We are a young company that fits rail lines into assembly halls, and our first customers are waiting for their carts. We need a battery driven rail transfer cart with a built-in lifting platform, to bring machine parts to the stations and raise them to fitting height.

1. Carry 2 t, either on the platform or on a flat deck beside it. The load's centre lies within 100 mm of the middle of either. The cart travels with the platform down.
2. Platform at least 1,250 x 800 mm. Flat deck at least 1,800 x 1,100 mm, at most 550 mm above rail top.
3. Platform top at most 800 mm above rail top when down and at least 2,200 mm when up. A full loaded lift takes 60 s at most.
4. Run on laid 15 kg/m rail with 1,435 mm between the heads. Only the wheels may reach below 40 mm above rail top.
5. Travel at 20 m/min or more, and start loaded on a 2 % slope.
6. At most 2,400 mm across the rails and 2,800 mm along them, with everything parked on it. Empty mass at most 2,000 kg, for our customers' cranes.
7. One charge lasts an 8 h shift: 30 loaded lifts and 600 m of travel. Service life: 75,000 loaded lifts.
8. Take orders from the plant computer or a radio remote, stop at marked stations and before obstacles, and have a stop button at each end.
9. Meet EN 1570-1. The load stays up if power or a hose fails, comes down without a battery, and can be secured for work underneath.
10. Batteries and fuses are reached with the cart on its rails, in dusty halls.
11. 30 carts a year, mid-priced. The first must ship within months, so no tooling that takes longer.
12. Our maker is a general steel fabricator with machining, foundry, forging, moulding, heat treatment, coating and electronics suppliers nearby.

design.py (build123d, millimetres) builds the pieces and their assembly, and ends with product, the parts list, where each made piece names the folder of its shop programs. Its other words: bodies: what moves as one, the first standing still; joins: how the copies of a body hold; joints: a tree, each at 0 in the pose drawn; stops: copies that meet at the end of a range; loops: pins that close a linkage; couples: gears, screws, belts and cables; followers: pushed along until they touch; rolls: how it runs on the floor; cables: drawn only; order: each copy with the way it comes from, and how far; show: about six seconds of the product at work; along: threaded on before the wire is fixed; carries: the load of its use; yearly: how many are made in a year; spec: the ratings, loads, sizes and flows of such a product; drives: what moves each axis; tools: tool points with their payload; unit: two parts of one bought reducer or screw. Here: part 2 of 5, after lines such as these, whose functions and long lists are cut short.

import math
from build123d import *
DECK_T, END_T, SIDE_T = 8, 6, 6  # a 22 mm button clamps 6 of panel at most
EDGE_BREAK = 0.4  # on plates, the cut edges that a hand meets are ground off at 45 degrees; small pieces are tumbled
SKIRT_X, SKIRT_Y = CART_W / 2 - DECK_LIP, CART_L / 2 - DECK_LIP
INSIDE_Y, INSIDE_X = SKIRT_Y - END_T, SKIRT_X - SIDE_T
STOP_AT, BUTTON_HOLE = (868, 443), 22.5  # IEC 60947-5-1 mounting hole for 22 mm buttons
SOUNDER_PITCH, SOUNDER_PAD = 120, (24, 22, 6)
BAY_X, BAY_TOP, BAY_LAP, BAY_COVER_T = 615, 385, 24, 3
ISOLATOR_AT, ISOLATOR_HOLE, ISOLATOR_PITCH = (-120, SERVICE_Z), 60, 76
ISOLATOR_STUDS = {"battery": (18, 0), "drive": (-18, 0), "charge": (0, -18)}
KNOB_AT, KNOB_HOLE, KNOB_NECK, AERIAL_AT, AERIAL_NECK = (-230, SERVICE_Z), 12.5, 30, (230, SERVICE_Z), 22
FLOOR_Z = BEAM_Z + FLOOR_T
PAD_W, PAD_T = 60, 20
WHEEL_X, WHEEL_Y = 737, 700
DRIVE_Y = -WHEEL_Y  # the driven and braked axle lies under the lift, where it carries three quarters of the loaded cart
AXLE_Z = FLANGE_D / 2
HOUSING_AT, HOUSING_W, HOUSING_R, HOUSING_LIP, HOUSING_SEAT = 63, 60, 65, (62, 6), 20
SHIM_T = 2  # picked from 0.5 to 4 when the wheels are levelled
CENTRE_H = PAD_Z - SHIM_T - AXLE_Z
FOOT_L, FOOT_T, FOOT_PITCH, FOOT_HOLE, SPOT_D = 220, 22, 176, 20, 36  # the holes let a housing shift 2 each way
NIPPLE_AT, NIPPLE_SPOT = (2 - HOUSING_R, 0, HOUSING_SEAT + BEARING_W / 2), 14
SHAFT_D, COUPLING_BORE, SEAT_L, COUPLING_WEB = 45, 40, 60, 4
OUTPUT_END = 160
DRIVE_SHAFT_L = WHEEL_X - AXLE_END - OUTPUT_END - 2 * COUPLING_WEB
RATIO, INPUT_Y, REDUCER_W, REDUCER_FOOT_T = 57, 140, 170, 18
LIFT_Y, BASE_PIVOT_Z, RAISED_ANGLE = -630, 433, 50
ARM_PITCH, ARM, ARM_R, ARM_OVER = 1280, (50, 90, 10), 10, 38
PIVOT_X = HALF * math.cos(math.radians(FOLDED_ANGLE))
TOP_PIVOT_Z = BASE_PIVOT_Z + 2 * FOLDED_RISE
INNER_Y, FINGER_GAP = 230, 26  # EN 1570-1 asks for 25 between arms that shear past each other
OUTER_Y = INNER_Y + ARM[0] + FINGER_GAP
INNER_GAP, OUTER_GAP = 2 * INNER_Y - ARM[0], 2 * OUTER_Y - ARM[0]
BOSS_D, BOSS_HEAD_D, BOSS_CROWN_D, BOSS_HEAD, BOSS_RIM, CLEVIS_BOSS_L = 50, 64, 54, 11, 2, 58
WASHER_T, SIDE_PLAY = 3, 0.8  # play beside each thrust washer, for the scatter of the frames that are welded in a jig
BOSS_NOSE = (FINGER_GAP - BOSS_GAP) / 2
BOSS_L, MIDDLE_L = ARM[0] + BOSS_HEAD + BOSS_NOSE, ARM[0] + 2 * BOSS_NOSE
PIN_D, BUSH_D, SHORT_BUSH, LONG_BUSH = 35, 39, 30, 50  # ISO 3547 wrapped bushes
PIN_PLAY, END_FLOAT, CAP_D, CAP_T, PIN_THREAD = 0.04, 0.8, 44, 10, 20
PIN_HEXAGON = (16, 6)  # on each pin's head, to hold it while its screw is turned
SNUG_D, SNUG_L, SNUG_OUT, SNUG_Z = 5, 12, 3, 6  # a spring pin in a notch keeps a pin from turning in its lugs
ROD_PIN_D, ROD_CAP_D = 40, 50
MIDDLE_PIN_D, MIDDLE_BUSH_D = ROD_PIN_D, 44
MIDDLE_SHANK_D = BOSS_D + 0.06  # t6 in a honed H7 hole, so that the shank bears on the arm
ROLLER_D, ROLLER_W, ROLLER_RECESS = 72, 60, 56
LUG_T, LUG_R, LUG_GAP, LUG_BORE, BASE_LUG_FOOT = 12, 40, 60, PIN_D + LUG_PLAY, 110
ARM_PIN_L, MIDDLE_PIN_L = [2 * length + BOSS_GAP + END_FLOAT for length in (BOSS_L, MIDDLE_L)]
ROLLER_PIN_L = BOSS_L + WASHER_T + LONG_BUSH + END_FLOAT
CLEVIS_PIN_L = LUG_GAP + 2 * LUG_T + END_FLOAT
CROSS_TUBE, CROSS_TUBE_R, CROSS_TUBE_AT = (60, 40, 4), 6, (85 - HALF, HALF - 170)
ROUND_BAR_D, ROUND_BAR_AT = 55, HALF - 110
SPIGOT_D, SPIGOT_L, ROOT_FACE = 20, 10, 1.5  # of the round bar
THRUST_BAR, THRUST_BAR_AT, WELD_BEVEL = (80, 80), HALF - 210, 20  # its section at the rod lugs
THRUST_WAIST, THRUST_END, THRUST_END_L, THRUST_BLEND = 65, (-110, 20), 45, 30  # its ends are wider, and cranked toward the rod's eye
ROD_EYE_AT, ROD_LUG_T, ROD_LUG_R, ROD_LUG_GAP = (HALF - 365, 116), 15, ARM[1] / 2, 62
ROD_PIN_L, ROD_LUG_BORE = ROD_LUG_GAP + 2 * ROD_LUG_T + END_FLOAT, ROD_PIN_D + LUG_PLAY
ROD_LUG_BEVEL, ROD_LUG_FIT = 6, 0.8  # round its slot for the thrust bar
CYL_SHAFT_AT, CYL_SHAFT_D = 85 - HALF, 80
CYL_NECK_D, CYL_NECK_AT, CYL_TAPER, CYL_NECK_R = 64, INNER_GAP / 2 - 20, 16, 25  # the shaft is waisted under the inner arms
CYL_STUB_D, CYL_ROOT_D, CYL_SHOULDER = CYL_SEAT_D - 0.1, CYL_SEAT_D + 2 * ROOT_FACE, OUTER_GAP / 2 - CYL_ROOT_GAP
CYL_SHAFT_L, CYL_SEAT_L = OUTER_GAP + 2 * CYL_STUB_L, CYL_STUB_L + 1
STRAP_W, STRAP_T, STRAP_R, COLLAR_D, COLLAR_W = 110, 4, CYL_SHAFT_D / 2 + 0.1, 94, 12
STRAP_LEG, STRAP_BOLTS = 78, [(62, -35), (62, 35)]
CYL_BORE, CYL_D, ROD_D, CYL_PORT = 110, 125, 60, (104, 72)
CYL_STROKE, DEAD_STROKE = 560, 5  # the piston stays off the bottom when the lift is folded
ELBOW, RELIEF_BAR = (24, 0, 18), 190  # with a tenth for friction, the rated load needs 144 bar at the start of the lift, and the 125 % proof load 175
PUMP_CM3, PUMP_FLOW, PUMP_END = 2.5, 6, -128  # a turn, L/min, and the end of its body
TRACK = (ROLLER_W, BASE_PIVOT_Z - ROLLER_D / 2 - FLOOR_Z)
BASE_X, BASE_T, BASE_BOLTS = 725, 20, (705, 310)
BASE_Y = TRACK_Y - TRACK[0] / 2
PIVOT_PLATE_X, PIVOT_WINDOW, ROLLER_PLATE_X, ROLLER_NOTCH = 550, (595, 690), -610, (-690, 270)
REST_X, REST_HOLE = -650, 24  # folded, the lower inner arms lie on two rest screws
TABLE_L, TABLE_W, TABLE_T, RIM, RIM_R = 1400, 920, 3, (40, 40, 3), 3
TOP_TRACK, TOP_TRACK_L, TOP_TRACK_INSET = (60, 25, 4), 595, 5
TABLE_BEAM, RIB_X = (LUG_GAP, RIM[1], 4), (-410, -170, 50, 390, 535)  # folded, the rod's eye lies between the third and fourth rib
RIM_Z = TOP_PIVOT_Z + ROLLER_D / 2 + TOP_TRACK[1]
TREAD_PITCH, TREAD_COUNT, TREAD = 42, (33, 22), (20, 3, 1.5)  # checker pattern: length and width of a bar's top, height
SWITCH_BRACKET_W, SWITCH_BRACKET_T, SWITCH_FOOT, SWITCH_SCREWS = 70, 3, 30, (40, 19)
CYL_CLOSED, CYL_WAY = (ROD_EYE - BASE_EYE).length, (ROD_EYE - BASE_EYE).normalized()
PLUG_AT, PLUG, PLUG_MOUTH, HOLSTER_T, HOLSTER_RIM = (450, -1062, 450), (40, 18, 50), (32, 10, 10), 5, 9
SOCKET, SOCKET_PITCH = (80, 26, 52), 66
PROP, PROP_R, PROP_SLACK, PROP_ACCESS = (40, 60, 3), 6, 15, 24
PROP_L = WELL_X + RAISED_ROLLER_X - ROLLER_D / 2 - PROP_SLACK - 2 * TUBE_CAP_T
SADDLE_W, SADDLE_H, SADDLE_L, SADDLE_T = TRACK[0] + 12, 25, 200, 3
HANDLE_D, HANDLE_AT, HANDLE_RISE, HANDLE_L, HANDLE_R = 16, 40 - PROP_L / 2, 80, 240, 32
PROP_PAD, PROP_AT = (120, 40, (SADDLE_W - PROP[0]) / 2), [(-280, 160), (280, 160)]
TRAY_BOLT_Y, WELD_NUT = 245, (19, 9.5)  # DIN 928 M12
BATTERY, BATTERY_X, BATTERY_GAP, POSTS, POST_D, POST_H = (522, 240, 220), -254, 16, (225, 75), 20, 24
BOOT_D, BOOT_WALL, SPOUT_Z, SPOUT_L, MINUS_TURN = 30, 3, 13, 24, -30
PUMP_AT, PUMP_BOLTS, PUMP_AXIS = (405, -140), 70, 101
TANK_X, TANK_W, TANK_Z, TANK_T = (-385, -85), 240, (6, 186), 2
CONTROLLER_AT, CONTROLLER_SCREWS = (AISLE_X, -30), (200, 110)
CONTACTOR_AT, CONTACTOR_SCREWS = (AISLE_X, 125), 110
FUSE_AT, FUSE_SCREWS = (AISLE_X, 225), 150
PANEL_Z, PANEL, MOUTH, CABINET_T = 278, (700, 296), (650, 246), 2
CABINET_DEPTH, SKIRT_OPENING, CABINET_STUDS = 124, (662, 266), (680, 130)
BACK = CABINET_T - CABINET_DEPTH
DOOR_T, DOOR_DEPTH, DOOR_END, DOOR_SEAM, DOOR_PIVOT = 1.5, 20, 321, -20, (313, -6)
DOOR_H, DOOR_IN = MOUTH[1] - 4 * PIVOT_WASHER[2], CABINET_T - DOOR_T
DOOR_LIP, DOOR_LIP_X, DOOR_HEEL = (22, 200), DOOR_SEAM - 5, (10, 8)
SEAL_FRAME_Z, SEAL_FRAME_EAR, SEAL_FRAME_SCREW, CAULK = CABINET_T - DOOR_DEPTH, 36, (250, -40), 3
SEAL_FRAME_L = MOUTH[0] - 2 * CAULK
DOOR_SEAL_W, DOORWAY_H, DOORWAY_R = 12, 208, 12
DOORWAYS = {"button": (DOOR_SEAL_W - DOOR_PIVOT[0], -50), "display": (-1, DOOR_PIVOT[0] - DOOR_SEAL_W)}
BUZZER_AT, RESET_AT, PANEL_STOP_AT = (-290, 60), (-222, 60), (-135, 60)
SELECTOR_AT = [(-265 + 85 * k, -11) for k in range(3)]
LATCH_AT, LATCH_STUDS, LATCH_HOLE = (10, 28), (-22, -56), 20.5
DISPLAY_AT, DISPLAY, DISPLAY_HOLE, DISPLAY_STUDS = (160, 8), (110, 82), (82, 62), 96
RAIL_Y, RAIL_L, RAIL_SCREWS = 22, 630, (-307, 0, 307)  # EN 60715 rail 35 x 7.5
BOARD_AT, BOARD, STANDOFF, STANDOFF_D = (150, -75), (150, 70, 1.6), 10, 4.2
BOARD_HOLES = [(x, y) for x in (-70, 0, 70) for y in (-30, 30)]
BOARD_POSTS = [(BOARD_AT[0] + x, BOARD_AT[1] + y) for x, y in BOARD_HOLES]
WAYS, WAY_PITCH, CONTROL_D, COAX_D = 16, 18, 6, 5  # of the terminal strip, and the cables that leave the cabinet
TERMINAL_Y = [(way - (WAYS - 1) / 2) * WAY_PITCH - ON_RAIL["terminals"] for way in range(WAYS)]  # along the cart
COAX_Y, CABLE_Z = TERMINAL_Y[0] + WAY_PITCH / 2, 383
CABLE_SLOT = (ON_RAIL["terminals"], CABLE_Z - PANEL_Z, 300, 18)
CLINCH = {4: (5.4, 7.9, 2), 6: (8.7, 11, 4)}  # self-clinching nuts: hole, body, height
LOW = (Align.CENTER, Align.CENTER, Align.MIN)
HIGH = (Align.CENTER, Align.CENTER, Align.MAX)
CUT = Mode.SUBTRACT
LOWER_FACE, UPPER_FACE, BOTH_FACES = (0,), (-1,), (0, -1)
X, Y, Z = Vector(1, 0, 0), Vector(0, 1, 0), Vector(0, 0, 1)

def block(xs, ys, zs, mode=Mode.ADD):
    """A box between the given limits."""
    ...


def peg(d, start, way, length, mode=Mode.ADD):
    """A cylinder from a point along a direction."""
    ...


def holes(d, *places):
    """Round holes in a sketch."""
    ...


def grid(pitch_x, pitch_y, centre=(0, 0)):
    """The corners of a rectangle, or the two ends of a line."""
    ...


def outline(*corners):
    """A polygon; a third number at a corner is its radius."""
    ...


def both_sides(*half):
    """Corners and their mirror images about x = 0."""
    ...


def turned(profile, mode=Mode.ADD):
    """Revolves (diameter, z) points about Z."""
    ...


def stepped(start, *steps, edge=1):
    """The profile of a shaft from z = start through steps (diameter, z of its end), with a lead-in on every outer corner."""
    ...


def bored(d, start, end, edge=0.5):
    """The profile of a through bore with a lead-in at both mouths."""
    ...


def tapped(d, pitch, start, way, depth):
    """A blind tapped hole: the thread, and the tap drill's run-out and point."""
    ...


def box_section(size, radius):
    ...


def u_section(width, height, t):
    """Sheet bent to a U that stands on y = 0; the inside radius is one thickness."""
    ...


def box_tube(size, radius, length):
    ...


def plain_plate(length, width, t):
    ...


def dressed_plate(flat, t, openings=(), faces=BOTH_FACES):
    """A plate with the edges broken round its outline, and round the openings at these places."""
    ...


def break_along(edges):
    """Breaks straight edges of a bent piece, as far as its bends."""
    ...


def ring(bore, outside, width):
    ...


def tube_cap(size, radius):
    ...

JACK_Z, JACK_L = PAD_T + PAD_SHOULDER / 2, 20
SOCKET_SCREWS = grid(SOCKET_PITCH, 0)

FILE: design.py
PIVOT_BOSS = [
    (0, -BOSS_HEAD), (BOSS_CROWN_D - 2, -BOSS_HEAD), (BOSS_CROWN_D, 1 - BOSS_HEAD), (BOSS_CROWN_D, (BOSS_CROWN_D - BOSS_HEAD_D) / 2 - BOSS_RIM), (BOSS_HEAD_D, -BOSS_RIM), (BOSS_HEAD_D, 0),
    (BOSS_D - 0.1, 0), (BOSS_D - 0.1, BOSS_L - BOSS_HEAD - 1.5), (BOSS_D - 3.1, BOSS_L - BOSS_HEAD), (0, BOSS_L - BOSS_HEAD),
]
MIDDLE_BOSS = stepped(-BOSS_NOSE, (BOSS_HEAD_D, 0), (MIDDLE_SHANK_D, ARM[0] / 2 - 0.5))
CLEVIS_BOSS = stepped(0, (BOSS_D - 0.1, CLEVIS_BOSS_L))


def headed_boss(profile, bore):
    with BuildPart() as boss:
        turned(profile)
        turned(bored(bore, profile[0][1], profile[-1][1]), CUT)
    return boss.part


def make_pivot_boss():
    return headed_boss(PIVOT_BOSS, BUSH_D)


def make_middle_boss():
    """One is pressed into each face of the arm, so that a full head, 10 thick, rings each bush's mouth.
    Both heads are then welded all round; the one that faces the other arm has a 9 fillet, which narrows to 5 at the arm's end"""
    return headed_boss(MIDDLE_BOSS, MIDDLE_BUSH_D)


def make_clevis_boss():
    with BuildPart() as boss:
        turned(CLEVIS_BOSS)
        turned(bored(BUSH_D, 0, CLEVIS_BOSS_L), CUT)
    return boss.part


def make_bush(length, bore=PIN_D, seat=BUSH_D):
    """Made oversize, so that it grips its H7 seat."""
    return ring(bore, seat + 0.05, length)


def make_thrust_washer():
    return ring(PIN_D + 0.6, BOSS_D, WASHER_T)


def make_middle_washer():
    return ring(MIDDLE_PIN_D + 0.6, BOSS_HEAD_D - 2, WASHER_T)


def pin_profile(length, d=PIN_D, head=CAP_D):
    return stepped(-CAP_T - PIN_HEXAGON[1], (PIN_HEXAGON[0] + 2, -CAP_T), (head, 0), (d - PIN_PLAY, length), edge=1.5)


def pin(length, d=PIN_D, head=CAP_D, snug=False):
    """A pivot pin with a hexagon on its head, tapped for the screw of its cap."""
    with BuildPart() as part:
        turned(pin_profile(length, d, head))
        with BuildSketch(Plane.XY.offset(-CAP_T)):
            Circle(head / 2)
            RegularPolygon(PIN_HEXAGON[0] / 2, 6, major_radius=False, mode=CUT)
        extrude(amount=-PIN_HEXAGON[1], mode=CUT)
        tapped(10, 1.5, (0, 0, length), -Z, PIN_THREAD)
        if snug:
            peg(SNUG_D, (d / 2, 0, SNUG_Z), -X, SNUG_L - SNUG_OUT, CUT)
    return part.part


def make_arm_pin():
    return pin(ARM_PIN_L)


def make_middle_pin():
    return pin(MIDDLE_PIN_L, MIDDLE_PIN_D, ROD_CAP_D)


def make_roller_pin():
    return pin(ROLLER_PIN_L)


def make_clevis_pin():
    return pin(CLEVIS_PIN_L, snug=True)


def make_rod_pin():
    return pin(ROD_PIN_L, ROD_PIN_D, ROD_CAP_D, snug=True)


def lug_eye(bore, stock=0):
    """A lug's bore, with the notch for its pin's snug toward -x."""
    with BuildSketch() as eye:
        Circle(bore / 2 - stock)
        RectangleRounded(bore / 2 + SNUG_OUT + 1, SNUG_D + 1, 1, align=(Align.MAX, Align.CENTER))
    return eye.sketch


def cap_profile(d):
    return [(0, 0), (d - 1, 0), (d, 0.5), (d, CAP_T - 4), (d - 12, CAP_T), (0, CAP_T)]


def cap(d):
    with BuildPart() as part:
        turned(cap_profile(d))
        Hole(10.5 / 2)
    return part.part


def make_pin_cap():
    return cap(CAP_D)


def make_rod_pin_cap():
    return cap(ROD_CAP_D)


ROLLER_PROFILE = stepped(0, (ROLLER_D, ROLLER_W), edge=2)
ROLLER_BORE = [(ROLLER_RECESS + 2, ROLLER_W), (ROLLER_RECESS, ROLLER_W - 1), (ROLLER_RECESS, LONG_BUSH + 1), (ROLLER_RECESS - 2, LONG_BUSH), (BUSH_D + 1, LONG_BUSH), (BUSH_D, LONG_BUSH - 0.5), (BUSH_D, 0.5), (BUSH_D + 1, 0)]


def make_roller():
    with BuildPart() as roller:
        turned(ROLLER_PROFILE)
        turned([(0, ROLLER_W), *ROLLER_BORE, (0, 0)], CUT)
    return roller.part


def make_cross_tube():
    return box_tube(CROSS_TUBE, CROSS_TUBE_R, INNER_GAP)


ROUND_BAR_ROOT = SPIGOT_D + 2 * ROOT_FACE
ROUND_BAR_END = [
    (ROUND_BAR_D, (INNER_GAP - ROUND_BAR_D + ROUND_BAR_ROOT) / 2), (ROUND_BAR_ROOT, INNER_GAP / 2), (SPIGOT_D - 0.1, INNER_GAP / 2),
    (SPIGOT_D - 0.1, INNER_GAP / 2 + SPIGOT_L - 1), (SPIGOT_D - 2.1, INNER_GAP / 2 + SPIGOT_L), (0, INNER_GAP / 2 + SPIGOT_L),
]


def make_round_bar():
    """Its spigots sit in the arms; the bevels behind them, 16 deep, are welded full and covered by an 8 fillet"""
    with BuildPart() as bar:
        turned([*[(d, -z) for d, z in reversed(ROUND_BAR_END)], *ROUND_BAR_END])
    return bar.part


def thrust_bar_outline():
    """Across the lift along x. The crank shortens the thrust's lever about the seams, and leaves the torch 50 of room at the round bar's ends"""
    end, waist, (front, back) = INNER_GAP / 2, THRUST_BAR[0] / 2, THRUST_END
    return outline(*both_sides(
        (THRUST_WAIST, -waist, THRUST_BLEND), (end - THRUST_END_L, front), (end - WELD_BEVEL, front), (end, front + WELD_BEVEL),
        (end, back - WELD_BEVEL), (end - WELD_BEVEL, back), (end - THRUST_END_L, back, THRUST_BLEND), (THRUST_WAIST, waist),
    ))


def make_thrust_bar():
    """Each end is bevelled all round; the bevels are welded full and covered by an 8 fillet"""
    end, top, shape = INNER_GAP / 2, THRUST_BAR[1] / 2, thrust_bar_outline()
    bevels = outline(*both_sides((end - WELD_BEVEL, -top), (end, WELD_BEVEL - top), (end, top - WELD_BEVEL), (end - WELD_BEVEL, top)))
    with BuildPart() as bar:
        extrude(shape, top, both=True)
        extrude(Plane.XZ * bevels, INNER_GAP, both=True, mode=Mode.INTERSECT)
    return bar.part


def make_rod_lug():
    """Rings the round bar and straddles the thrust bar, with a 12 fillet on each face; it holds the rod's pin well above the arm line.
    Its slot is bevelled from both faces and welded through, and the seam's ends are dressed flush with the bar's underside"""
    hub, eye = Vector(ROUND_BAR_AT, 0), Vector(*ROD_EYE_AT)
    slot, top = THRUST_BAR[0] + 2 * ROD_LUG_FIT, THRUST_BAR[1] / 2
    heel = outline((ROUND_BAR_AT, -top), (THRUST_BAR_AT - 70, -top), (eye.X - 20, eye.Y - 30), (ROUND_BAR_AT, 0))
    bore = lug_eye(ROD_LUG_BORE)
    with BuildPart() as lug:
        with BuildSketch():
            SlotCenterPoint((hub + eye) / 2, eye, 2 * ROD_LUG_R)
            add(heel)
            with Locations((THRUST_BAR_AT, top)):
                RectangleRounded(slot, 2 * THRUST_BAR[1], ROD_LUG_FIT, align=(Align.CENTER, Align.MAX), mode=CUT)
            holes(ROUND_BAR_D + 0.4, hub)
            with Locations(eye):
                add(bore, mode=CUT)
        extrude(amount=ROD_LUG_T)
        rims = lug.faces().filter_by(Axis.Z).edges().filter_by_position(Axis.Y, -top, top + 1)
        chamfer(rims.filter_by_position(Axis.X, THRUST_BAR_AT - slot / 2 - 1, THRUST_BAR_AT + slot / 2 + 1), ROD_LUG_BEVEL)
    return lug.part


CYL_SHAFT_END = [
    (CYL_SHAFT_D, CYL_NECK_AT), (CYL_NECK_D, CYL_NECK_AT + CYL_TAPER, CYL_NECK_R), (CYL_NECK_D, CYL_SHOULDER - (CYL_NECK_D - CYL_ROOT_D) / 2), (CYL_ROOT_D, CYL_SHOULDER),
    (CYL_STUB_D, CYL_SHOULDER), (CYL_STUB_D, CYL_SHAFT_L / 2 - 2), (CYL_STUB_D - 4, CYL_SHAFT_L / 2), (0, CYL_SHAFT_L / 2),
]
CYLINDER_SHAFT = [*[(d, -z, *radius) for d, z, *radius in reversed(CYL_SHAFT_END)], *CYL_SHAFT_END]


def make_cylinder_shaft():
    """Free of notches and welds between the arms; the bevels of its shoulders, 15.5 deep, are welded full and covered by a 5 fillet"""
    with BuildPart() as shaft:
        turned(CYLINDER_SHAFT)
    return shaft.part


def make_eye_strap():
    """Closes the cylinder's half eye round the shaft. With strap and rod pin off, the cylinder lifts out of the propped scissor."""
    with BuildPart() as strap:
        with BuildSketch(Plane.XZ):
            with Locations((STRAP_LEG, 0)):
                SlotCenterToCenter(2 * STRAP_LEG, 2 * (STRAP_R + STRAP_T))
                SlotCenterToCenter(2 * STRAP_LEG, 2 * STRAP_R, mode=CUT)
        extrude(amount=STRAP_W / 2, both=True)
        split(bisect_by=Plane.YZ.offset(STRAP_LEG), keep=Keep.BOTTOM)
        with Locations(*STRAP_BOLTS):
            Hole(9 / 2)
    return strap.part


COLLAR_PROFILE, COLLAR_BORE = stepped(0, (COLLAR_D, COLLAR_W), edge=1.5), CYL_SHAFT_D + 0.1


def make_collar():
    with BuildPart() as collar:
        turned(COLLAR_PROFILE)
        turned(bored(COLLAR_BORE, 0, COLLAR_W), CUT)
        peg(6, (0, 0, COLLAR_W / 2), X, COLLAR_D, CUT)
    return collar.part


CYL_BASE, CYL_BOTTOM, CYL_GLAND, CYL_END, PISTON_L = 85, 120, 780, 810, 60
STRAP_TAPS = [((x, y, side * STRAP_R), -side * Z) for side in (-1, 1) for x, y in STRAP_BOLTS]


def make_cylinder_barrel():
    """Single acting, along X from the half eye that pushes on the shaft, with a G3/8 port"""
    with BuildPart() as barrel:
        block((18, CYL_BASE), (-STRAP_W / 2, STRAP_W / 2), (-STRAP_R, STRAP_R))
        peg(CYL_D, (CYL_BASE, 0, 0), X, CYL_GLAND - CYL_BASE)
        peg(CYL_D - 14, (CYL_GLAND, 0, 0), X, CYL_END - CYL_GLAND)
        peg(32, (CYL_PORT[0], 0, 0), Y, CYL_PORT[1])
        peg(CYL_SHAFT_D + 0.1, (0, -STRAP_W / 2, 0), Y, STRAP_W, CUT)
        for mouth, way in STRAP_TAPS:
            peg(8, mouth, way, 16, CUT)
        peg(CYL_BORE, (CYL_BOTTOM, 0, 0), X, PISTON_L + CYL_STROKE, CUT)
        peg(ROD_D + 0.06, (CYL_BOTTOM, 0, 0), X, CYL_END - CYL_BOTTOM, CUT)
        peg(16.66, (*CYL_PORT, 0), -Y, 14, CUT)
        peg(8, (*CYL_PORT, 0), -Y, CYL_PORT[1], CUT)
        peg(12, (CYL_PORT[0] - 8, 0, 0), X, 30, CUT)
    return barrel.part


def make_cylinder_rod():
    piston = CYL_BOTTOM + DEAD_STROKE
    with BuildPart() as rod:
        peg(CYL_BORE - 0.1, (piston, 0, 0), X, PISTON_L)
        peg(ROD_D, (piston, 0, 0), X, CYL_CLOSED - piston - 55)
        peg(ROD_D - 6, (CYL_CLOSED - 55, 0, 0), X, 30)
        peg(86, (CYL_CLOSED, -30, 0), Y, 60)
        peg(ROD_PIN_D + 0.02, (CYL_CLOSED, -30, 0), Y, 60, CUT)
    return rod.part


def make_velocity_fuse():
    with BuildPart() as fuse:
        with BuildSketch():
            RegularPolygon(11, 6, major_radius=False)
        extrude(amount=8)
        peg(16.66, (0, 0, 0), -Z, 12)
        peg(20, (0, 0, 8), Z, 20)
        peg(18, ELBOW, -X, ELBOW[0])
        peg(8, (0, 0, -12), Z, 33, CUT)
        peg(7, ELBOW, -X, ELBOW[0], CUT)
    return fuse.part


# ================================================================ lift base
def make_track():
    with BuildPart() as track:
        Box(*TRACK, 2 * BASE_X)
    return track.part


def make_pivot_plate():
    """The ends of the inner arms swing down into its two windows."""
    with BuildPart() as plate:
        block((PIVOT_PLATE_X, BASE_X), (-BASE_Y, BASE_Y), (0, BASE_T))
        with BuildSketch():
            with Locations(*grid(0, 2 * INNER_Y, (sum(PIVOT_WINDOW) / 2, 0))):
                RectangleRounded(PIVOT_WINDOW[1] - PIVOT_WINDOW[0], LUG_GAP, 4)
        extrude(amount=BASE_T, mode=CUT)
        with Locations(*grid(0, 2 * BASE_BOLTS[1], (BASE_BOLTS[0], 0))):
            Hole(12 / 2)
    return plate.part


REST_SCREWS = grid(0, 2 * INNER_Y, (REST_X, 0))


def make_roller_plate():
    x, y = ROLLER_NOTCH
    shape = outline((-BASE_X, -BASE_Y), (x, -BASE_Y), (x, -y, 10), (ROLLER_PLATE_X, -y), (ROLLER_PLATE_X, y), (x, y, 10), (x, BASE_Y), (-BASE_X, BASE_Y))
    with BuildPart() as plate:
        with BuildSketch():
            add(shape)
            holes(12, *grid(0, 2 * BASE_BOLTS[1], (-BASE_BOLTS[0], 0)))
            holes(20, *REST_SCREWS)
        extrude(amount=BASE_T)
    return plate.part


BASE_LUG_H = BASE_PIVOT_Z - FLOOR_Z - BASE_T


def lug(body):
    bore = lug_eye(LUG_BORE)
    with BuildPart() as part:
        with BuildSketch():
            add(body)
            Circle(LUG_R)
            add(bore, mode=CUT)
        extrude(amount=LUG_T)
    return part.part


def make_base_lug():
    return lug(outline(*both_sides((BASE_LUG_FOOT / 2, -BASE_LUG_H), (LUG_R, 0))))


def make_top_lug():
    """Welded to the side of a table beam, and notched round the rim."""
    rim, under, top = round(TABLE_L / 2 - RIM[0] - PIVOT_X - 0.5), RIM_Z - TOP_PIVOT_Z, RIM_Z + RIM[1] - 10 - TOP_PIVOT_Z
    return lug(outline((LUG_R, 0), (LUG_R, under), (rim, under), (rim, top), (-LUG_R, top), (-LUG_R, 0)))


def make_service_prop():
    """Set on a track between the raised roller and the well's wall, it meets the roller at its axis and holds the lift."""
    with BuildPart() as prop:
        extrude(box_section(PROP, PROP_R), PROP_L / 2, both=True)
        peg(9, (0, 0, 0), -X, PROP[0], CUT)  # its parking bolt clamps one wall, and is reached through the other
        peg(PROP_ACCESS, (0, 0, 0), X, PROP[0], CUT)
    return prop.part


def make_prop_cap():
    return tube_cap(PROP, PROP_R)


def make_prop_saddle():
    """Its cheeks straddle the track, so that the prop cannot be knocked off."""
    with BuildPart() as saddle:
        extrude(u_section(SADDLE_W, SADDLE_H, SADDLE_T), SADDLE_L / 2, both=True)
    return saddle.part


def make_prop_handle():
    """Reaches out over the deck, so that the prop is set from beside the cart with no hand under the table."""
    with BuildPart() as handle:
        with BuildLine() as path:
            FilletPolyline((0, 0, 0), (0, HANDLE_RISE, 0), (0, HANDLE_RISE, -HANDLE_L), radius=HANDLE_R)
        with BuildSketch(Plane.XZ):
            Circle(HANDLE_D / 2)
        sweep(path=path.line)
    return handle.part


def make_prop_pad():
    """Welded to the bay's cover, for the bolt that parks a prop."""
    with BuildPart() as pad:
        Box(*PROP_PAD, align=LOW)
        Hole(8 / 2)
    return pad.part


SWITCH_H, SWITCH_SLOT = BASE_PIVOT_Z - FLOOR_Z, (28, 12.5)
SWITCH_TOP = SWITCH_H + 18


def make_switch_bracket():
    t, top = SWITCH_BRACKET_T, SWITCH_TOP
    with BuildPart() as bracket:
        extrude(Plane.YZ * outline((0, 0, 2 * t), (SWITCH_FOOT, 0), (SWITCH_FOOT, t), (t, t, t), (t, top), (0, top)), SWITCH_BRACKET_W / 2, both=True)
        with Locations(*grid(SWITCH_SCREWS[0], 0, (0, SWITCH_SCREWS[1]))):
            Hole(5.5 / 2)
        with BuildSketch(Plane.XZ):
            with Locations((0, SWITCH_H)):
                SlotOverall(*SWITCH_SLOT)
        extrude(amount=-t, mode=CUT)
    return bracket.part


# ================================================================ table
def tread_rows():
    """The checker pattern row by row: y, the slant of the bars, their number."""
    rows = 2 * TREAD_COUNT[1] - 1
    return [((k - (rows - 1) / 2) * TREAD_PITCH / 2, -45 if k % 2 else 45, TREAD_COUNT[0] - k % 2) for k in range(rows)]

def make_table_plate():
    with BuildPart() as bar:
        with BuildSketch():
            Rectangle(TREAD[0] + 2 * TREAD[2], TREAD[1] + 2 * TREAD[2])
        extrude(amount=TREAD[2], taper=45)
    foot, *flanks = bar.faces().sort_by(Axis.Z)
    rows = tread_rows()
    end, side = TABLE_L / 2 - EDGE_BREAK, TABLE_W / 2 - EDGE_BREAK
    limits = [-side, *[y + TREAD_PITCH / 4 for y, _, _ in rows[:-1]], side]
    skin = []
    for (y, slant, count), low, high in zip(rows, limits, limits[1:]):
        places = [Pos((k - (count - 1) / 2) * TREAD_PITCH, y) * Rot(0, 0, slant) for k in range(count)]
        strip = Wire.make_polygon([(-end, low), (end, low), (end, high), (-end, high)])
        skin += [Face(strip, [foot.outer_wire().moved(place) for place in places]), *[flank.moved(place) for place in places for flank in flanks]]
    underside = Shell(skin)
    edges = dressed_plate(Rectangle(TABLE_L, TABLE_W), TABLE_T).faces().filter_by(Axis.Z, reverse=True)
    sheet = Solid(Shell([*underside.faces(), *underside.moved(Pos(0, 0, TABLE_T)).faces(), *edges]))
    with BuildPart() as plate:
        add(sheet, clean=False)
    return plate.part


def rim(length):
    """Mitred at both ends; +x is the outside."""
    w = RIM[0] / 2
    with BuildPart() as tube:
        extrude(box_section(RIM, RIM_R), length / 2, both=True)
        extrude(Plane.XZ * outline((w + 1, length / 2 + 1), (-w - 1, length / 2 - 2 * w - 1), (-w - 1, 2 * w + 1 - length / 2), (w + 1, -length / 2 - 1)), RIM[1], both=True, mode=Mode.INTERSECT)
    return tube.part


def make_long_rim():
    return rim(TABLE_L)


def make_short_rim():
    return rim(TABLE_W)


TABLE_BEAM_L, RIB_L = TABLE_L - 2 * RIM[0], 2 * OUTER_Y - TABLE_BEAM[0]


def make_table_beam():
    return box_tube(TABLE_BEAM, TABLE_BEAM[2], TABLE_BEAM_L)


def make_table_rib():
    return box_tube(RIM, RIM_R, RIB_L)


def make_top_track():
    """Capped at its inner end and open under the rim."""
    return box_tube(TOP_TRACK, TOP_TRACK[2], TOP_TRACK_L)


def make_track_cap():
    return tube_cap(TOP_TRACK, TOP_TRACK[2])


# ================================================================ control cabinet
CABINET = (MOUTH[0] + 2 * CABINET_T, MOUTH[1] + 2 * CABINET_T)
RAIL_NUTS = [(x, RAIL_Y) for x in RAIL_SCREWS]
WALL_HOLES = [*[(CLINCH[4][0], side * DOOR_PIVOT[0], DOOR_PIVOT[1]) for side in (-1, 1)], *[(4.5, side * SEAL_FRAME_SCREW[0], SEAL_FRAME_SCREW[1]) for side in (-1, 1)]]


def make_cabinet():
    """Back, top and bottom of a box that is open toward the skirt"""
    t, (w, h) = CABINET_T, CABINET
    with BuildPart() as box:
        extrude(Plane.YZ.shift_origin((0, 0, -CABINET_DEPTH)) * u_section(h, CABINET_DEPTH, t), w / 2, both=True)
        outside = [box.faces().sort_by(Axis.Z)[0], *[box.faces().sort_by(Axis.Y)[k] for k in (0, -1)]]
        break_along([edge for face in outside for edge in face.edges().filter_by(Axis.X, reverse=True)])
        with BuildSketch(Plane.XY.offset(-CABINET_DEPTH)):
            with Locations(CABLE_SLOT[:2]):
                SlotOverall(*CABLE_SLOT[2:])
            for d, places in ((CLINCH[4][0], RAIL_NUTS), (STANDOFF_D, BOARD_POSTS)):
                with Locations(*places):
                    Circle(d / 2)
        extrude(amount=t, mode=CUT)
        for d, x, z in WALL_HOLES:
            peg(d, (x, -h / 2, z), Y, h, CUT)
    return box.part


def make_cabinet_end():
    """Welded in tight all round"""
    with BuildPart() as end:
        extrude(outline(*both_sides((MOUTH[1] / 2, BACK, CABINET_T), (MOUTH[1] / 2, 0))), CABINET_T)
    return end.part


def make_panel_frame():
    with BuildSketch() as flat:
        RectangleRounded(*PANEL, 2)
        Rectangle(*MOUTH, mode=CUT)
        holes(5, *grid(*CABINET_STUDS))
    return dressed_plate(flat.sketch, CABINET_T, [(0, 0)], UPPER_FACE)


DOOR_SPANS = {"button": (-DOOR_END, DOOR_SEAM - 1), "display": (DOOR_SEAM + 1, DOOR_END)}
BUTTON_DOOR_HOLES = [(12.5, BUZZER_AT), *[(BUTTON_HOLE, place) for place in (RESET_AT, PANEL_STOP_AT, *SELECTOR_AT)]]
DOOR_STUDS = [*[(LATCH_AT[0], LATCH_AT[1] + y) for y in LATCH_STUDS], *grid(DISPLAY_STUDS, 0, DISPLAY_AT)]
DISPLAY_DOOR_HOLES = [(LATCH_HOLE, LATCH_AT), *[(4.5, place) for place in DOOR_STUDS]]


def door_heel(pivot_x):
    """The corner (x, z) that comes off a flange behind its pivot, so that it swings clear of the seal frame."""
    side = math.copysign(1, pivot_x)
    return [(side * (DOOR_END - DOOR_HEEL[0]), SEAL_FRAME_Z), (side * DOOR_END, SEAL_FRAME_Z), (side * DOOR_END, SEAL_FRAME_Z + DOOR_HEEL[1])]


def door_leaf(span, pivot_x, openings):
    """A leaf with a flange folded back along top and bottom, which take the pivot screws."""
    leaf = extrude(Plane((span[0], 0, CABINET_T), x_dir=-Y, z_dir=X) * u_section(DOOR_H, DOOR_DEPTH, DOOR_T), span[1] - span[0])
    break_along(leaf.faces().sort_by(Axis.Z)[-1].edges().filter_by(Axis.Y))
    extrude(Plane.XZ * outline(*door_heel(pivot_x)), DOOR_H, both=True, mode=CUT)
    peg(4.2, (pivot_x, -DOOR_H / 2, DOOR_PIVOT[1]), Y, DOOR_H, CUT)
    for d, place in openings:
        peg(d, (*place, DOOR_IN), Z, DOOR_T, CUT)


def make_button_door():
    with BuildPart() as door:
        door_leaf(DOOR_SPANS["button"], -DOOR_PIVOT[0], BUTTON_DOOR_HOLES)
    return door.part


def make_display_door():
    with BuildPart() as door:
        door_leaf(DOOR_SPANS["display"], DOOR_PIVOT[0], DISPLAY_DOOR_HOLES)
        with Locations(DISPLAY_AT):
            Box(*DISPLAY_HOLE, 4 * CABINET_T, mode=CUT)
    return door.part


def make_door_lip():
    """Lies behind the display door, which so holds the button door shut; it ends between the two door seals"""
    return plain_plate(*DOOR_LIP, DOOR_T)


def doorway(door, margin=0):
    """The opening behind a door, in the seal frame."""
    start, end = DOORWAYS[door]
    with BuildSketch() as opening:
        with Locations(((start + end) / 2, 0)):
            RectangleRounded(end - start + 2 * margin, DOORWAY_H + 2 * margin, DOORWAY_R + margin)
    return opening.sketch


def seal_frame_blank():
    return Plane((-SEAL_FRAME_L / 2, 0, 0), x_dir=-Y, z_dir=X) * u_section(MOUTH[1], SEAL_FRAME_EAR, CABINET_T)


SEAL_FRAME_NUTS = [(x, SEAL_FRAME_SCREW[1] - SEAL_FRAME_Z) for x, _ in grid(2 * SEAL_FRAME_SCREW[0], 0)]


def make_seal_frame():
    """Closes the cabinet's mouth and carries the door seals. Both doors shut against it, and the latch cam turns behind its mullion"""
    with BuildPart() as frame:
        extrude(seal_frame_blank(), SEAL_FRAME_L)
        for door in DOORWAYS:
            extrude(doorway(door), -CABINET_T, mode=CUT)
        for x, z in SEAL_FRAME_NUTS:
            peg(CLINCH[4][0], (x, -MOUTH[1] / 2, z), Y, MOUTH[1], CUT)
    return frame.part


def make_frame_sealant():
    """Fills the groove between the seal frame and the cabinet's four walls"""
    with BuildPart() as bead:
        with BuildSketch(Plane.XY.offset(-0.5)):
            Rectangle(*MOUTH)
            Rectangle(SEAL_FRAME_L, MOUTH[1] - 2 * CABINET_T, mode=CUT)
        extrude(amount=-CAULK)
        extrude(seal_frame_blank(), SEAL_FRAME_L, mode=CUT)
    return bead.part


def make_door_seal(door):
    # The hollow bulb is 22 high when free; it is drawn solid, and pressed down by its door
    with BuildPart() as seal:
        extrude(doorway(door, DOOR_SEAL_W) - doorway(door), DOOR_IN - SEAL_FRAME_Z + 0.5)
        fillet(seal.faces().sort_by(Axis.Z)[-1].edges(), DOOR_SEAL_W / 3)
    return seal.part


def make_driver_board():
    with BuildPart() as board:
        with BuildSketch():
            Rectangle(*BOARD[:2])
            holes(3.2, *BOARD_HOLES)
        extrude(amount=BOARD[2])
    return board.part


# ================================================================ bought panel parts; z = 0 is the panel's outer face
BARREL_L = 20


def make_stop_head():
    with BuildPart() as head:
        turned([(0, -BARREL_L), (22, -BARREL_L), (22, 0), (30, 0), (30, 7), (27, 9), (20, 9), (20, 18), (40, 18), (40, 28, 5), (20, 31), (0, 31)])
    return head.part


def make_reset_head():
    with BuildPart() as head:
        turned([(0, -BARREL_L), (22, -BARREL_L), (22, 0), (29, 0), (29, 8), (27, 9), (24, 9), (24, 14, 3), (0, 14)])
    return head.part


def make_selector_head():
    with BuildPart() as head:
        turned([(0, -BARREL_L), (22, -BARREL_L), (22, 0), (30, 0), (30, 9), (27, 11), (22, 11), (22, 15), (0, 15)])
        with BuildSketch(Plane.XY.offset(15)):
            SlotOverall(24, 7, rotation=90)
        extrude(amount=13, taper=4)
    return head.part


def make_contact_block():
    """Screws on the head's barrel from behind; z = 0 is the panel's inner face."""
    with BuildPart() as contacts:
        Cylinder(15, 12, align=HIGH)
        block((-15, 15), (-19, 19), (-45, -12))
        peg(22, (0, 0, 0), -Z, BARREL_L, CUT)
    return contacts.part


def make_buzzer():
    with BuildPart() as buzzer:
        turned([(0, -24), (12, -24), (12, 0), (17, 0), (17, 4), (12, 5), (12, 11, 3), (0, 11)])
    return buzzer.part


def make_display():
    with BuildPart() as display:
        with BuildSketch():
            RectangleRounded(*DISPLAY, 2)
        extrude(amount=3)
        block((-47, 47), (-22, 32), (2.4, 3), CUT)
        Box(DISPLAY_HOLE[0] - 1, DISPLAY_HOLE[1] - 1, 28, align=HIGH)
        with GridLocations(DISPLAY_STUDS, 0, 2, 1):
            Cylinder(2, 9, align=HIGH)
    return display.part


def make_latch_body():
    with BuildPart() as body:
        with BuildSketch():
            with Locations((0, -26)):
                RectangleRounded(24, 82, 6)
        extrude(amount=4, taper=10)
        Cylinder(10, DOOR_DEPTH + CABINET_T - 0.1, align=HIGH)
        for y in LATCH_STUDS:
            peg(4, (0, y, 0), -Z, 9)
        Hole(12.1 / 2)
        peg(15.1, (0, 0, -12), Z, 4, CUT)
    return body.part


CAM_Z = -DOOR_DEPTH - CABINET_T


def make_latch_handle():
    with BuildPart() as handle:
        with BuildSketch(Plane.XY.offset(4.1)):
            with Locations((0, -24)):
                SlotOverall(64, 16, rotation=90)
        extrude(amount=4, taper=10)
        turned([(0, CAM_Z), (12, CAM_Z), (12, -11.9), (15, -11.9), (15, -8.1), (12, -8.1), (12, 4.1), (0, 4.1)])
        block((-4, 4), (-4, 4), (CAM_Z - 2.9, CAM_Z))
        peg(5, (0, 0, CAM_Z - 2.9), Z, 11, CUT)
    return handle.part


def make_latch_cam():
    """Its bevel rides up behind the mullion and draws the door shut."""
    with BuildPart() as cam:
        with BuildSketch():
            with Locations((-14, 0)):
                SlotOverall(46, 18)
            Rectangle(8.1, 8.1, mode=CUT)
        extrude(amount=-3)
        chamfer(cam.faces().sort_by(Axis.Z)[-1].outer_wire().edges(), 1, 3)
    return cam.part


def make_obstacle_sensor():
    with BuildPart() as sensor:
        with BuildSketch():
            RectangleRounded(32, 42, 3)
        extrude(amount=52)
        block((-11, 11), (-16, 16), (51, 52), CUT)
        peg(16, (0, 0, 0), -Z, 22)
    return sensor.part


def make_sounder():
    with BuildPart() as sounder:
        with BuildSketch():
            SlotOverall(SOUNDER_PITCH + 16, 16, rotation=90)
            holes(5.5, *grid(0, SOUNDER_PITCH))
        extrude(amount=-3)
        turned([(0, -34), (60, -34), (92, -14), (92, 0), (0, 0)])
        turned([(0, -20), (20, -20), (86, 0), (0, 0)], CUT)
    return sounder.part


# ================================================================ bought switchgear and power unit
def make_rail():
    with BuildPart() as rail:
        extrude(Plane.YZ * outline(*both_sides((12.5, 1), (12.5, 7.5), (17.5, 7.5), (17.5, 6.5), (13.5, 6.5), (13.5, 0))), RAIL_L / 2, both=True)
        with Locations(*[(x, 0) for x in RAIL_SCREWS]):
            Hole(4.5 / 2)
    return rail.part


def rail_device(width, height, depth):
    """A stepped module whose spring foot clips over the rail's lips."""
    with BuildPart() as device:
        block((-width / 2, width / 2), (-height / 2, height / 2), (4, depth - 14))
        block((-width / 2, width / 2), (-height / 4, height / 4), (depth - 14, depth))
        block((-width / 2, width / 2), (-17.5, 17.5), (6.5, 7.5), CUT)
        block((-width / 2, width / 2), (-17.1, 17.1), (4, 6.5), CUT)
    return device.part


def make_isolator():
    with BuildPart() as isolator:
        with BuildSketch():
            SlotOverall(ISOLATOR_PITCH + 24, 66)
            holes(5.5, *grid(ISOLATOR_PITCH, 0))
        extrude(amount=5)
        peg(ISOLATOR_HOLE - 2, (0, 0, 0), -Z, 14)
        peg(44, (0, 0, 5), Z, 22)
        block((-7, 7), (-27, 27), (27, 45))
        for x, y in ISOLATOR_STUDS.values():
            peg(10, (x, y, -14), -Z, 14)
    return isolator.part


def make_lowering_knob():
    """Pulls the lowering valve's override through a sheathed wire, and springs back when let go."""
    with BuildPart() as knob:
        turned([(0, -KNOB_NECK), (12, -KNOB_NECK), (12, 0), (22, 0), (22, 5), (9, 5), (9, 22), (32, 26), (32, 36, 5), (0, 36)])
    return knob.part


def make_aerial():
    with BuildPart() as aerial:
        turned([(0, -AERIAL_NECK), (16, -AERIAL_NECK), (16, 0), (50, 0), (44, 48, 10), (0, 48)])
    return aerial.part


def make_battery():
    length, width, height = BATTERY
    with BuildPart() as battery:
        with BuildSketch():
            RectangleRounded(length, width, 8)
        extrude(amount=height)
        for side in (-1, 1):
            peg(POST_D, (POSTS[0], side * POSTS[1], height), Z, POST_H)
    return battery.part


def make_post_boot():
    """Covers a battery's post and its lug; the cable leaves along +x."""
    with BuildPart() as boot:
        turned([(0, 0), (BOOT_D, 0), (BOOT_D, POST_H + BOOT_WALL, 4), (0, POST_H + BOOT_WALL)])
        peg(12 + 2 * BOOT_WALL, (0, 0, SPOUT_Z), X, SPOUT_L)
        peg(POST_D - 0.4, (0, 0, 0), Z, POST_H, CUT)
        peg(12, (0, 0, SPOUT_Z), X, SPOUT_L, CUT)
    return boot.part


# Terminals: x, y, diameter, height of the top
CONTROLLER_TERMINALS = {"plus": (-70, -35, 14, 61), "minus": (-20, -35, 14, 61), "phases": (65, 0, 24, 61), "signals": (-40, 20, 16, 61), "encoder": (25, 40, 14, 61)}
CONTACTOR_TERMINALS = {"in": (25, 0, 14, 61), "out": (-25, 0, 14, 61), "coil": (0, -20, 10, 61)}
FUSE_TERMINALS = {
    "in": (45, 23, 14, 45), "out": (-45, 23, 14, 45), "minus": (-45, -25, 14, 45), "control": (0, -30, 10, 45),
    "charge": (45, -25, 22, 45), "charge out": (6, -4, 12, 45), "pilot": (26, -2, 8, 45),
}


def terminals(table):
    for x, y, d, top in table.values():
        peg(d, (x, y, top), -Z, 13)


def make_traction_controller():
    with BuildPart() as controller:
        with BuildSketch():
            RectangleRounded(220, 130, 6)
            holes(6.6, *grid(*CONTROLLER_SCREWS))
        extrude(amount=10)
        block((-88, 88), (-60, 60), (10, 48))
        terminals(CONTROLLER_TERMINALS)
    return controller.part


def make_contactor():
    with BuildPart() as contactor:
        with BuildSketch():
            RectangleRounded(CONTACTOR_SCREWS + 20, 56, 5)
            holes(6.6, *grid(CONTACTOR_SCREWS, 0))
        extrude(amount=10)
        block((-42, 42), (-28, 28), (10, 48))
        terminals(CONTACTOR_TERMINALS)
    return contactor.part


def make_fuse_block():
    with BuildPart() as fuse:
        with BuildSketch():
            RectangleRounded(FUSE_SCREWS + 20, 90, 5)
            holes(6.6, *grid(FUSE_SCREWS, 0))
        extrude(amount=10)
        block((-62, 62), (-42, 42), (10, 32))
        block((-30, 30), (10, 36), (32, 42))
        terminals(FUSE_TERMINALS)
    return fuse.part


def make_charge_plug():
    """z = 0 is the shoulder of its grip."""
    with BuildPart() as plug:
        with BuildSketch():
            RectangleRounded(*PLUG[:2], 3)
        extrude(amount=-PLUG[2])
        with BuildSketch():
            RectangleRounded(PLUG[0] + 12, PLUG[1] + 8, 5)
        extrude(amount=8)
        with Locations((0, 0, -PLUG[2])):
            Box(*PLUG_MOUTH, align=LOW, mode=CUT)
    return plug.part


def make_parking_socket():
    """Hangs under the holster; its tongue bridges the pilot contacts of the parked plug."""
    floor = HOLSTER_T - PLUG[2] - 1
    with BuildPart() as socket_body:
        with BuildSketch():
            RectangleRounded(*SOCKET[:2], 5)
        extrude(amount=-SOCKET[2])
        with BuildSketch():
            RectangleRounded(PLUG[0] + 1, PLUG[1] + 1, 3)
        extrude(amount=floor, mode=CUT)
        with Locations((0, 0, floor)):
            Box(PLUG_MOUTH[0] - 0.4, PLUG_MOUTH[1] - 0.4, PLUG_MOUTH[2], align=LOW)
        for x, y in SOCKET_SCREWS:
            peg(4, (x, y, 0), -Z, 10, CUT)
    return socket_body.part


def make_proximity_switch(nose=9):
    with BuildPart() as switch:
        turned(stepped(-nose, (12, 24), (8, 28), edge=0.5))
    return switch.part


UNIT_SCREWS = [(y, PUMP_AXIS + z) for y, z in grid(100, 100)]
PUMP_SCREWS = [(y, PUMP_AXIS) for y in (-44, 44)]
MANIFOLD_X, MANIFOLD_HALF, CARTRIDGE_D, CARTRIDGE_L = 45, 60, 20, 20
CARTRIDGE_SEATS = [((0, 28, PUMP_AXIS + MANIFOLD_HALF), Z), ((0, -28, PUMP_AXIS + MANIFOLD_HALF), Z), ((0, -MANIFOLD_HALF, PUMP_AXIS), -Y)]  # relief, check, lowering
OUTLET = (30, 76, PUMP_AXIS)
MANIFOLD_TAPS = [  # thread, pitch, mouth, way, depth
    *[(10, 1.5, (x, y, 0), Z, 20) for x, y in grid(0, PUMP_BOLTS)],
    *[(8, 1.25, (MANIFOLD_X, y, z), -X, 18) for y, z in UNIT_SCREWS],
    *[(8, 1.25, (-MANIFOLD_X, y, z), X, 18) for y, z in PUMP_SCREWS],
    *[(6, 1, (-MANIFOLD_X, y, z), X, 15) for y, z in UNIT_SCREWS],
    *[(CARTRIDGE_D, 1.5, mouth, -way, CARTRIDGE_L + 3) for mouth, way in CARTRIDGE_SEATS],
]
OIL_WAYS = [  # about the pump's axis
    [(-45, 0, 24), (0, 0, 24)], [(0, 28, 40), (0, 28, 24), (0, -28, 24), (0, -28, 40)],  # pump to the relief and check valves
    [(0, -28, 45), (18, -28, 45), (18, -28, -22), (18, 45, -22), (0, 45, -22), (0, 45, 0), (0, OUTLET[1], 0), (*OUTLET[:2], 0)],  # check valve to the hose
    [(18, -28, 0), (0, -28, 0), (0, -38, 0)],  # hose to the lowering valve
    [(0, 28, 41), (-45, 28, 41)], [(0, -44, 0), (0, -44, -20), (-45, -44, -20)],  # relief and lowering valves to the tank
]


def make_manifold():
    """Carries the motor on one face and the pump, inside the tank, on the other; the hose leaves by an elbow, along the motor."""
    with BuildPart() as manifold:
        block((-MANIFOLD_X, MANIFOLD_X), (-MANIFOLD_HALF, MANIFOLD_HALF), (PUMP_AXIS - MANIFOLD_HALF, PUMP_AXIS + MANIFOLD_HALF))
        block((-35, 35), (-50, 50), (0, PUMP_AXIS - MANIFOLD_HALF))
        peg(20, (0, MANIFOLD_HALF, PUMP_AXIS), Y, 28)
        peg(18, OUTLET, -X, OUTLET[0])
        peg(24, (MANIFOLD_X, 0, PUMP_AXIS), -X, 2 * MANIFOLD_X, CUT)
        for d, _, mouth, way, depth in MANIFOLD_TAPS:
            peg(d, mouth, way, depth, CUT)
        for start, end in ((Vector(a), Vector(b)) for way in OIL_WAYS for a, b in zip(way, way[1:])):
            along = (end - start).normalized()
            peg(5 * abs(along.X) + 7 * abs(along.Y) + 6 * abs(along.Z), start + Z * PUMP_AXIS - along * 4, along, (end - start).length + 8, CUT)
    return manifold.part


def unit_flange(x, t, hole):
    with BuildSketch(Plane.YZ.offset(x)) as flange:
        with Locations((0, PUMP_AXIS)):
            RectangleRounded(2 * MANIFOLD_HALF, 2 * MANIFOLD_HALF, 10)
        holes(hole, *UNIT_SCREWS)
    extrude(flange.sketch, t)


def make_pump_motor():
    """With its start solenoid on top; its shaft reaches through the manifold to the pump."""
    with BuildPart() as motor:
        unit_flange(MANIFOLD_X, 10, 9)
        peg(114, (MANIFOLD_X + 10, 0, PUMP_AXIS), X, 200)
        peg(16, (MANIFOLD_X, 0, PUMP_AXIS), -X, 2 * MANIFOLD_X)
        block((130, 190), (-25, 25), (PUMP_AXIS + 45, PUMP_AXIS + 66))
        peg(14, (255, 0, PUMP_AXIS + 30), X, 14)
        peg(48, (160, 0, PUMP_AXIS + 66), Z, 48)
        peg(14, (160, 0, PUMP_AXIS + 90), -Y, 38)
        peg(10, (160, 0, PUMP_AXIS + 114), Z, 8)
    return motor.part


def make_gear_pump():
    """With its suction pipe, and a strainer 5 above the tank's floor."""
    strainer, foot = -245, TANK_Z[0] + TANK_T + 5
    with BuildPart() as pump:
        with BuildSketch(Plane.YZ.offset(-MANIFOLD_X)):
            with Locations((0, PUMP_AXIS)):
                SlotOverall(104, 30)
            holes(9, *PUMP_SCREWS)
        extrude(amount=-10)
        block((PUMP_END, -MANIFOLD_X), (-34, 34), (PUMP_AXIS - 36, PUMP_AXIS + 36))
        peg(14, (PUMP_END, 0, PUMP_AXIS - 10), -X, PUMP_END - strainer)
        peg(18, (strainer, 0, foot), Z, PUMP_AXIS - foot)
        peg(50, (strainer, 0, foot), Z, 14)
    return pump.part


def make_oil_tank():
    """Holds 12 L and is filled with 10, of which the lift draws 5.2. Filler, level glass and drain plug face the bay's cover."""
    end, middle = TANK_X[0], (sum(TANK_X) / 2, 0, sum(TANK_Z) / 2)
    size = (TANK_X[1] - TANK_X[0], TANK_W, TANK_Z[1] - TANK_Z[0])
    filler, slant = Vector(end + 45, 0, TANK_Z[1] - 15), (-X).rotate(Axis.Y, 35)
    with BuildPart() as tank:
        with Locations(middle):
            Box(*size)
        fillet(tank.edges().filter_by(Axis.X), 4)
        unit_flange(-MANIFOLD_X, -4, 6.6)
        peg(110, (-MANIFOLD_X, 0, PUMP_AXIS), -X, 40)
        block((end + 20, end + 60), (-100, 100), (0, TANK_Z[0]))
        peg(32, filler, slant, 65)
        peg(44, filler + slant * 65, slant, 16)
        block((end - 8, end), (-70, -46), (TANK_Z[0] + 60, TANK_Z[1] - 15))
        peg(18, (end, 70, TANK_Z[0] + 14), -X, 10)
        with Locations(middle):
            Box(*[side - 2 * TANK_T for side in size], mode=CUT)
        peg(106, (-MANIFOLD_X, 0, PUMP_AXIS), -X, 43, CUT)
    return tank.part


def cartridge():
    with BuildSketch() as flats:
        RegularPolygon(12, 6, major_radius=False)
    extrude(flats.sketch, 12)
    shank(CARTRIDGE_D, CARTRIDGE_L)


def make_cartridge_valve():
    """A relief or check valve."""
    with BuildPart() as valve:
        cartridge()
        peg(16, (0, 0, 12), Z, 20)
    return valve.part


def make_lowering_valve():
    """Normally closed, with its coil and plug, over a flow control; the pull wire of its override leaves along its axis."""
    with BuildPart() as valve:
        cartridge()
        peg(40, (0, 0, 12), Z, 56)
        block((0, 50), (-14, 14), (40, 68))
        peg(12, (0, 0, 68), Z, 8)
    return valve.part


def make_grommet(hole, wall):
    with BuildPart() as grommet:
        turned([(hole - 8, -2), (hole + 3, -2), (hole + 3, 0), (hole, 0), (hole, wall), (hole + 3, wall), (hole + 3, wall + 2), (hole - 8, wall + 2)])
    return grommet.part


def make_edge_grommet(length, width, wall):
    """A rubber channel round the edge of a slot."""
    with BuildPart() as grommet:
        for z, t, lip in ((-2, 2, 3), (0, wall, 0), (wall, 2, 3)):
            with BuildSketch(Plane.XY.offset(z)):
                SlotOverall(length + lip, width + lip)
                SlotOverall(length - 6, width - 6, mode=CUT)
            extrude(amount=t)
    return grommet.part


def make_cabinet_grommet():
    """A membrane closes its channel, and grips each cable in a hole of its own."""
    x, _, length, width = CABLE_SLOT
    channel_edge = make_edge_grommet(length, width, CABINET_T)
    with BuildPart() as grommet:
        add(channel_edge)
        with BuildSketch():
            SlotOverall(length, width)
            holes(CONTROL_D, *[(-y - x, 0) for y in TERMINAL_Y])
            holes(COAX_D, (-COAX_Y - x, 0))
        extrude(amount=CABINET_T)
    return grommet.part


# ================================================================ standard fasteners
HEXAGON = {4: (7, 2.8, 3.2), 5: (8, 3.5, 4.7), 6: (10, 4, 5.2), 8: (13, 5.3, 6.8), 10: (16, 6.4, 8.4), 12: (18, 7.5, 10.8), 16: (24, 10, 14.8), 20: (30, 12.5, 18)}  # across flats, head, nut
WASHERS = {5: (5.3, 10, 1), 10: (10.5, 20, 2), 12: (13, 24, 2.5), 16: (17, 30, 3)}
NYLON_RINGS = {4: 1.8, 5: 1.5, 10: 3}
PAN_HEADS = {3: (5.6, 2.4), 4: (8, 3.1), 5: (9.5, 3.7)}


def hexagon(d, height):
    flats = HEXAGON[d][0]
    with BuildSketch() as shape:
        RegularPolygon(flats / 2, 6, major_radius=False)
    extrude(shape.sketch, height)
    turned([(0, 0), (1.2 * flats, 0), (1.2 * flats, height - 0.07 * flats), (0.96 * flats, height), (0, height)], Mode.INTERSECT)


def shank(d, length):
    lead = min(0.6, 0.12 * d)
    turned([(0, -length), (d - 2 * lead, -length), (d, lead - length), (d, 0), (0, 0)])


def socket(flats, top, depth):
    with BuildSketch(Plane.XY.offset(top)) as shape:
        RegularPolygon(flats / 2, 6, major_radius=False)
    extrude(shape.sketch, -depth, mode=CUT)


def make_bolt(d, length):
    with BuildPart() as bolt:
        hexagon(d, HEXAGON[d][1])
        shank(d, length)
    return bolt.part


def make_nut(d, height=None):
    with BuildPart() as nut:
        hexagon(d, height or HEXAGON[d][2])
        Hole(d / 2)
    return nut.part


def make_lock_nut(d):
    flats, _, height = HEXAGON[d]
    top = height + NYLON_RINGS[d]
    with BuildPart() as nut:
        hexagon(d, height)
        turned([(0, height), (0.94 * flats, height), (0.8 * flats, top), (0, top)])
        Hole(d / 2)
    return nut.part


def make_weld_nut(d):
    with BuildPart() as nut:
        Box(WELD_NUT[0], *WELD_NUT, align=LOW)
        Hole(d / 2)
    return nut.part


def make_clinch_nut(d):
    hole, body, height = CLINCH[d]
    with BuildPart() as nut:
        turned([(d, -0.9), (hole, -0.9), (hole, 0), (body, 0), (body, height), (d, height)])
    return nut.part


def make_cap_screw(d, length):
    with BuildPart() as screw:
        turned([(0, 0), (13, 0), (13, d - 0.8), (11.4, d), (0, d)])
        shank(d, length)
        socket(6, d, 4.4)
    return screw.part


def make_button_screw(length):
    with BuildPart() as screw:
        turned([(0, 0), (17.5, 0), (17.5, 0.8), (14, 4.2, 4), (8, 5.5), (0, 5.5)])
        shank(10, length)
        socket(6, 5.5, 3.3)
    return screw.part


def make_pan_screw(d, length):
    head, height = PAN_HEADS[d]
    with BuildPart() as screw:
        turned([(0, 0), (head, 0), (head, 0.45 * height), (0.6 * head, height), (0, height)])
        shank(d, length)
        with Locations((0, 0, height)):
            for turn in (0, 90):
                Box(0.9 * d, 0.2 * d, 0.5 * height, rotation=(0, 0, turn), align=HIGH, mode=CUT)
    return screw.part


def make_set_screw(d, length):
    with BuildPart() as screw:
        shank(d, length)
        socket(d / 2, 0, 0.39 * d)
    return screw.part


def make_rod(d, length):
    with BuildPart() as rod:
        shank(d, length)
    return rod.part


def make_stud(d, length):
    with BuildPart() as stud:
        turned([(0, 0), (d, 0), (d, length - 0.6), (d - 1.2, length), (0, length)])
    return stud.part


# ================================================================ places
def frame_at(origin, x_dir, z_dir):
    return Plane(origin, x_dir=x_dir, z_dir=z_dir).location


def facing(origin, way):
    """A place whose z points along way."""
    return Plane(origin, z_dir=way).location


def outward(arm, x, y):
    """On an arm, z pointing away from the lift's middle."""
    return arm * Pos(x, y, 0) * Rot(-90, 0, 0)


def inward(arm, x, y):
    return arm * Pos(x, y, 0) * Rot(90, 0, 0)


def up(distance):
    return Pos(0, 0, distance)


SIDES, FLIP, ABOUT = (-1, 1), Rot(180, 0, 0), [Rot(0, 0, 0), Rot(0, 0, 180)]
ENDS = [turn * frame_at((0, -INSIDE_Y, 0), X, -Y) for turn in ABOUT]
REAR_FACE = ENDS[1] * up(END_T)
PROPS = [REAR_FACE * frame_at((*place, BAY_COVER_T + SADDLE_W / 2), Z, -X) for place in PROP_AT]
PANEL_FACE = frame_at((-SKIRT_X, 0, PANEL_Z), -Y, -X)
CABINET_BACK, DOOR_FACE = PANEL_FACE * up(BACK), PANEL_FACE * up(CABINET_T)
LATCH = DOOR_FACE * Pos(*LATCH_AT)
WHEELS = [frame_at((side * WHEEL_X, y, AXLE_Z), Z, side * X) for y in (DRIVE_Y, -DRIVE_Y) for side in SIDES]  # driven pair first
HOUSINGS = [wheel * turn * up(HOUSING_AT) for wheel in WHEELS for turn in (FLIP, Rot(0, 0, 0))]  # inner, outer
OPEN_HOUSINGS, BLIND_HOUSINGS = (0, 2), (1, 3, 4, 5, 6, 7)
FOOT_SEATS = [housing * frame_at((CENTRE_H - FOOT_T, side * FOOT_PITCH / 2, HOUSING_W / 2), Y, -X) for housing in HOUSINGS for side in SIDES]
HOUSING_PADS = [housing * frame_at((CENTRE_H + SHIM_T + PAD_T, 0, HOUSING_W / 2), Y, -X) for housing in HOUSINGS]
JACK_SCREWS = [pad * facing((side * (FOOT_L / 2 + JACK_L), 0, JACK_Z), side * X) for pad in HOUSING_PADS for side in SIDES]
NIPPLES = [frame_at(at, Y * at.Y, -Z) for housing in HOUSINGS for at in [(housing * Pos(*NIPPLE_AT)).position]]  # each looks to its end of the cart
REDUCER, OUTPUT = Pos(0, DRIVE_Y, AXLE_Z), frame_at((0, DRIVE_Y, AXLE_Z), Z, X)
INPUT = Pos(0, INPUT_Y, 0) * OUTPUT
MOTOR = INPUT * up(REDUCER_W / 2)
MOTOR_CASE = MOTOR * Rot(0, 0, -90)  # its glands look aft
DRIVE_SHAFTS = [OUTPUT * up(side * (OUTPUT_END + COUPLING_WEB + DRIVE_SHAFT_L / 2)) for side in SIDES]
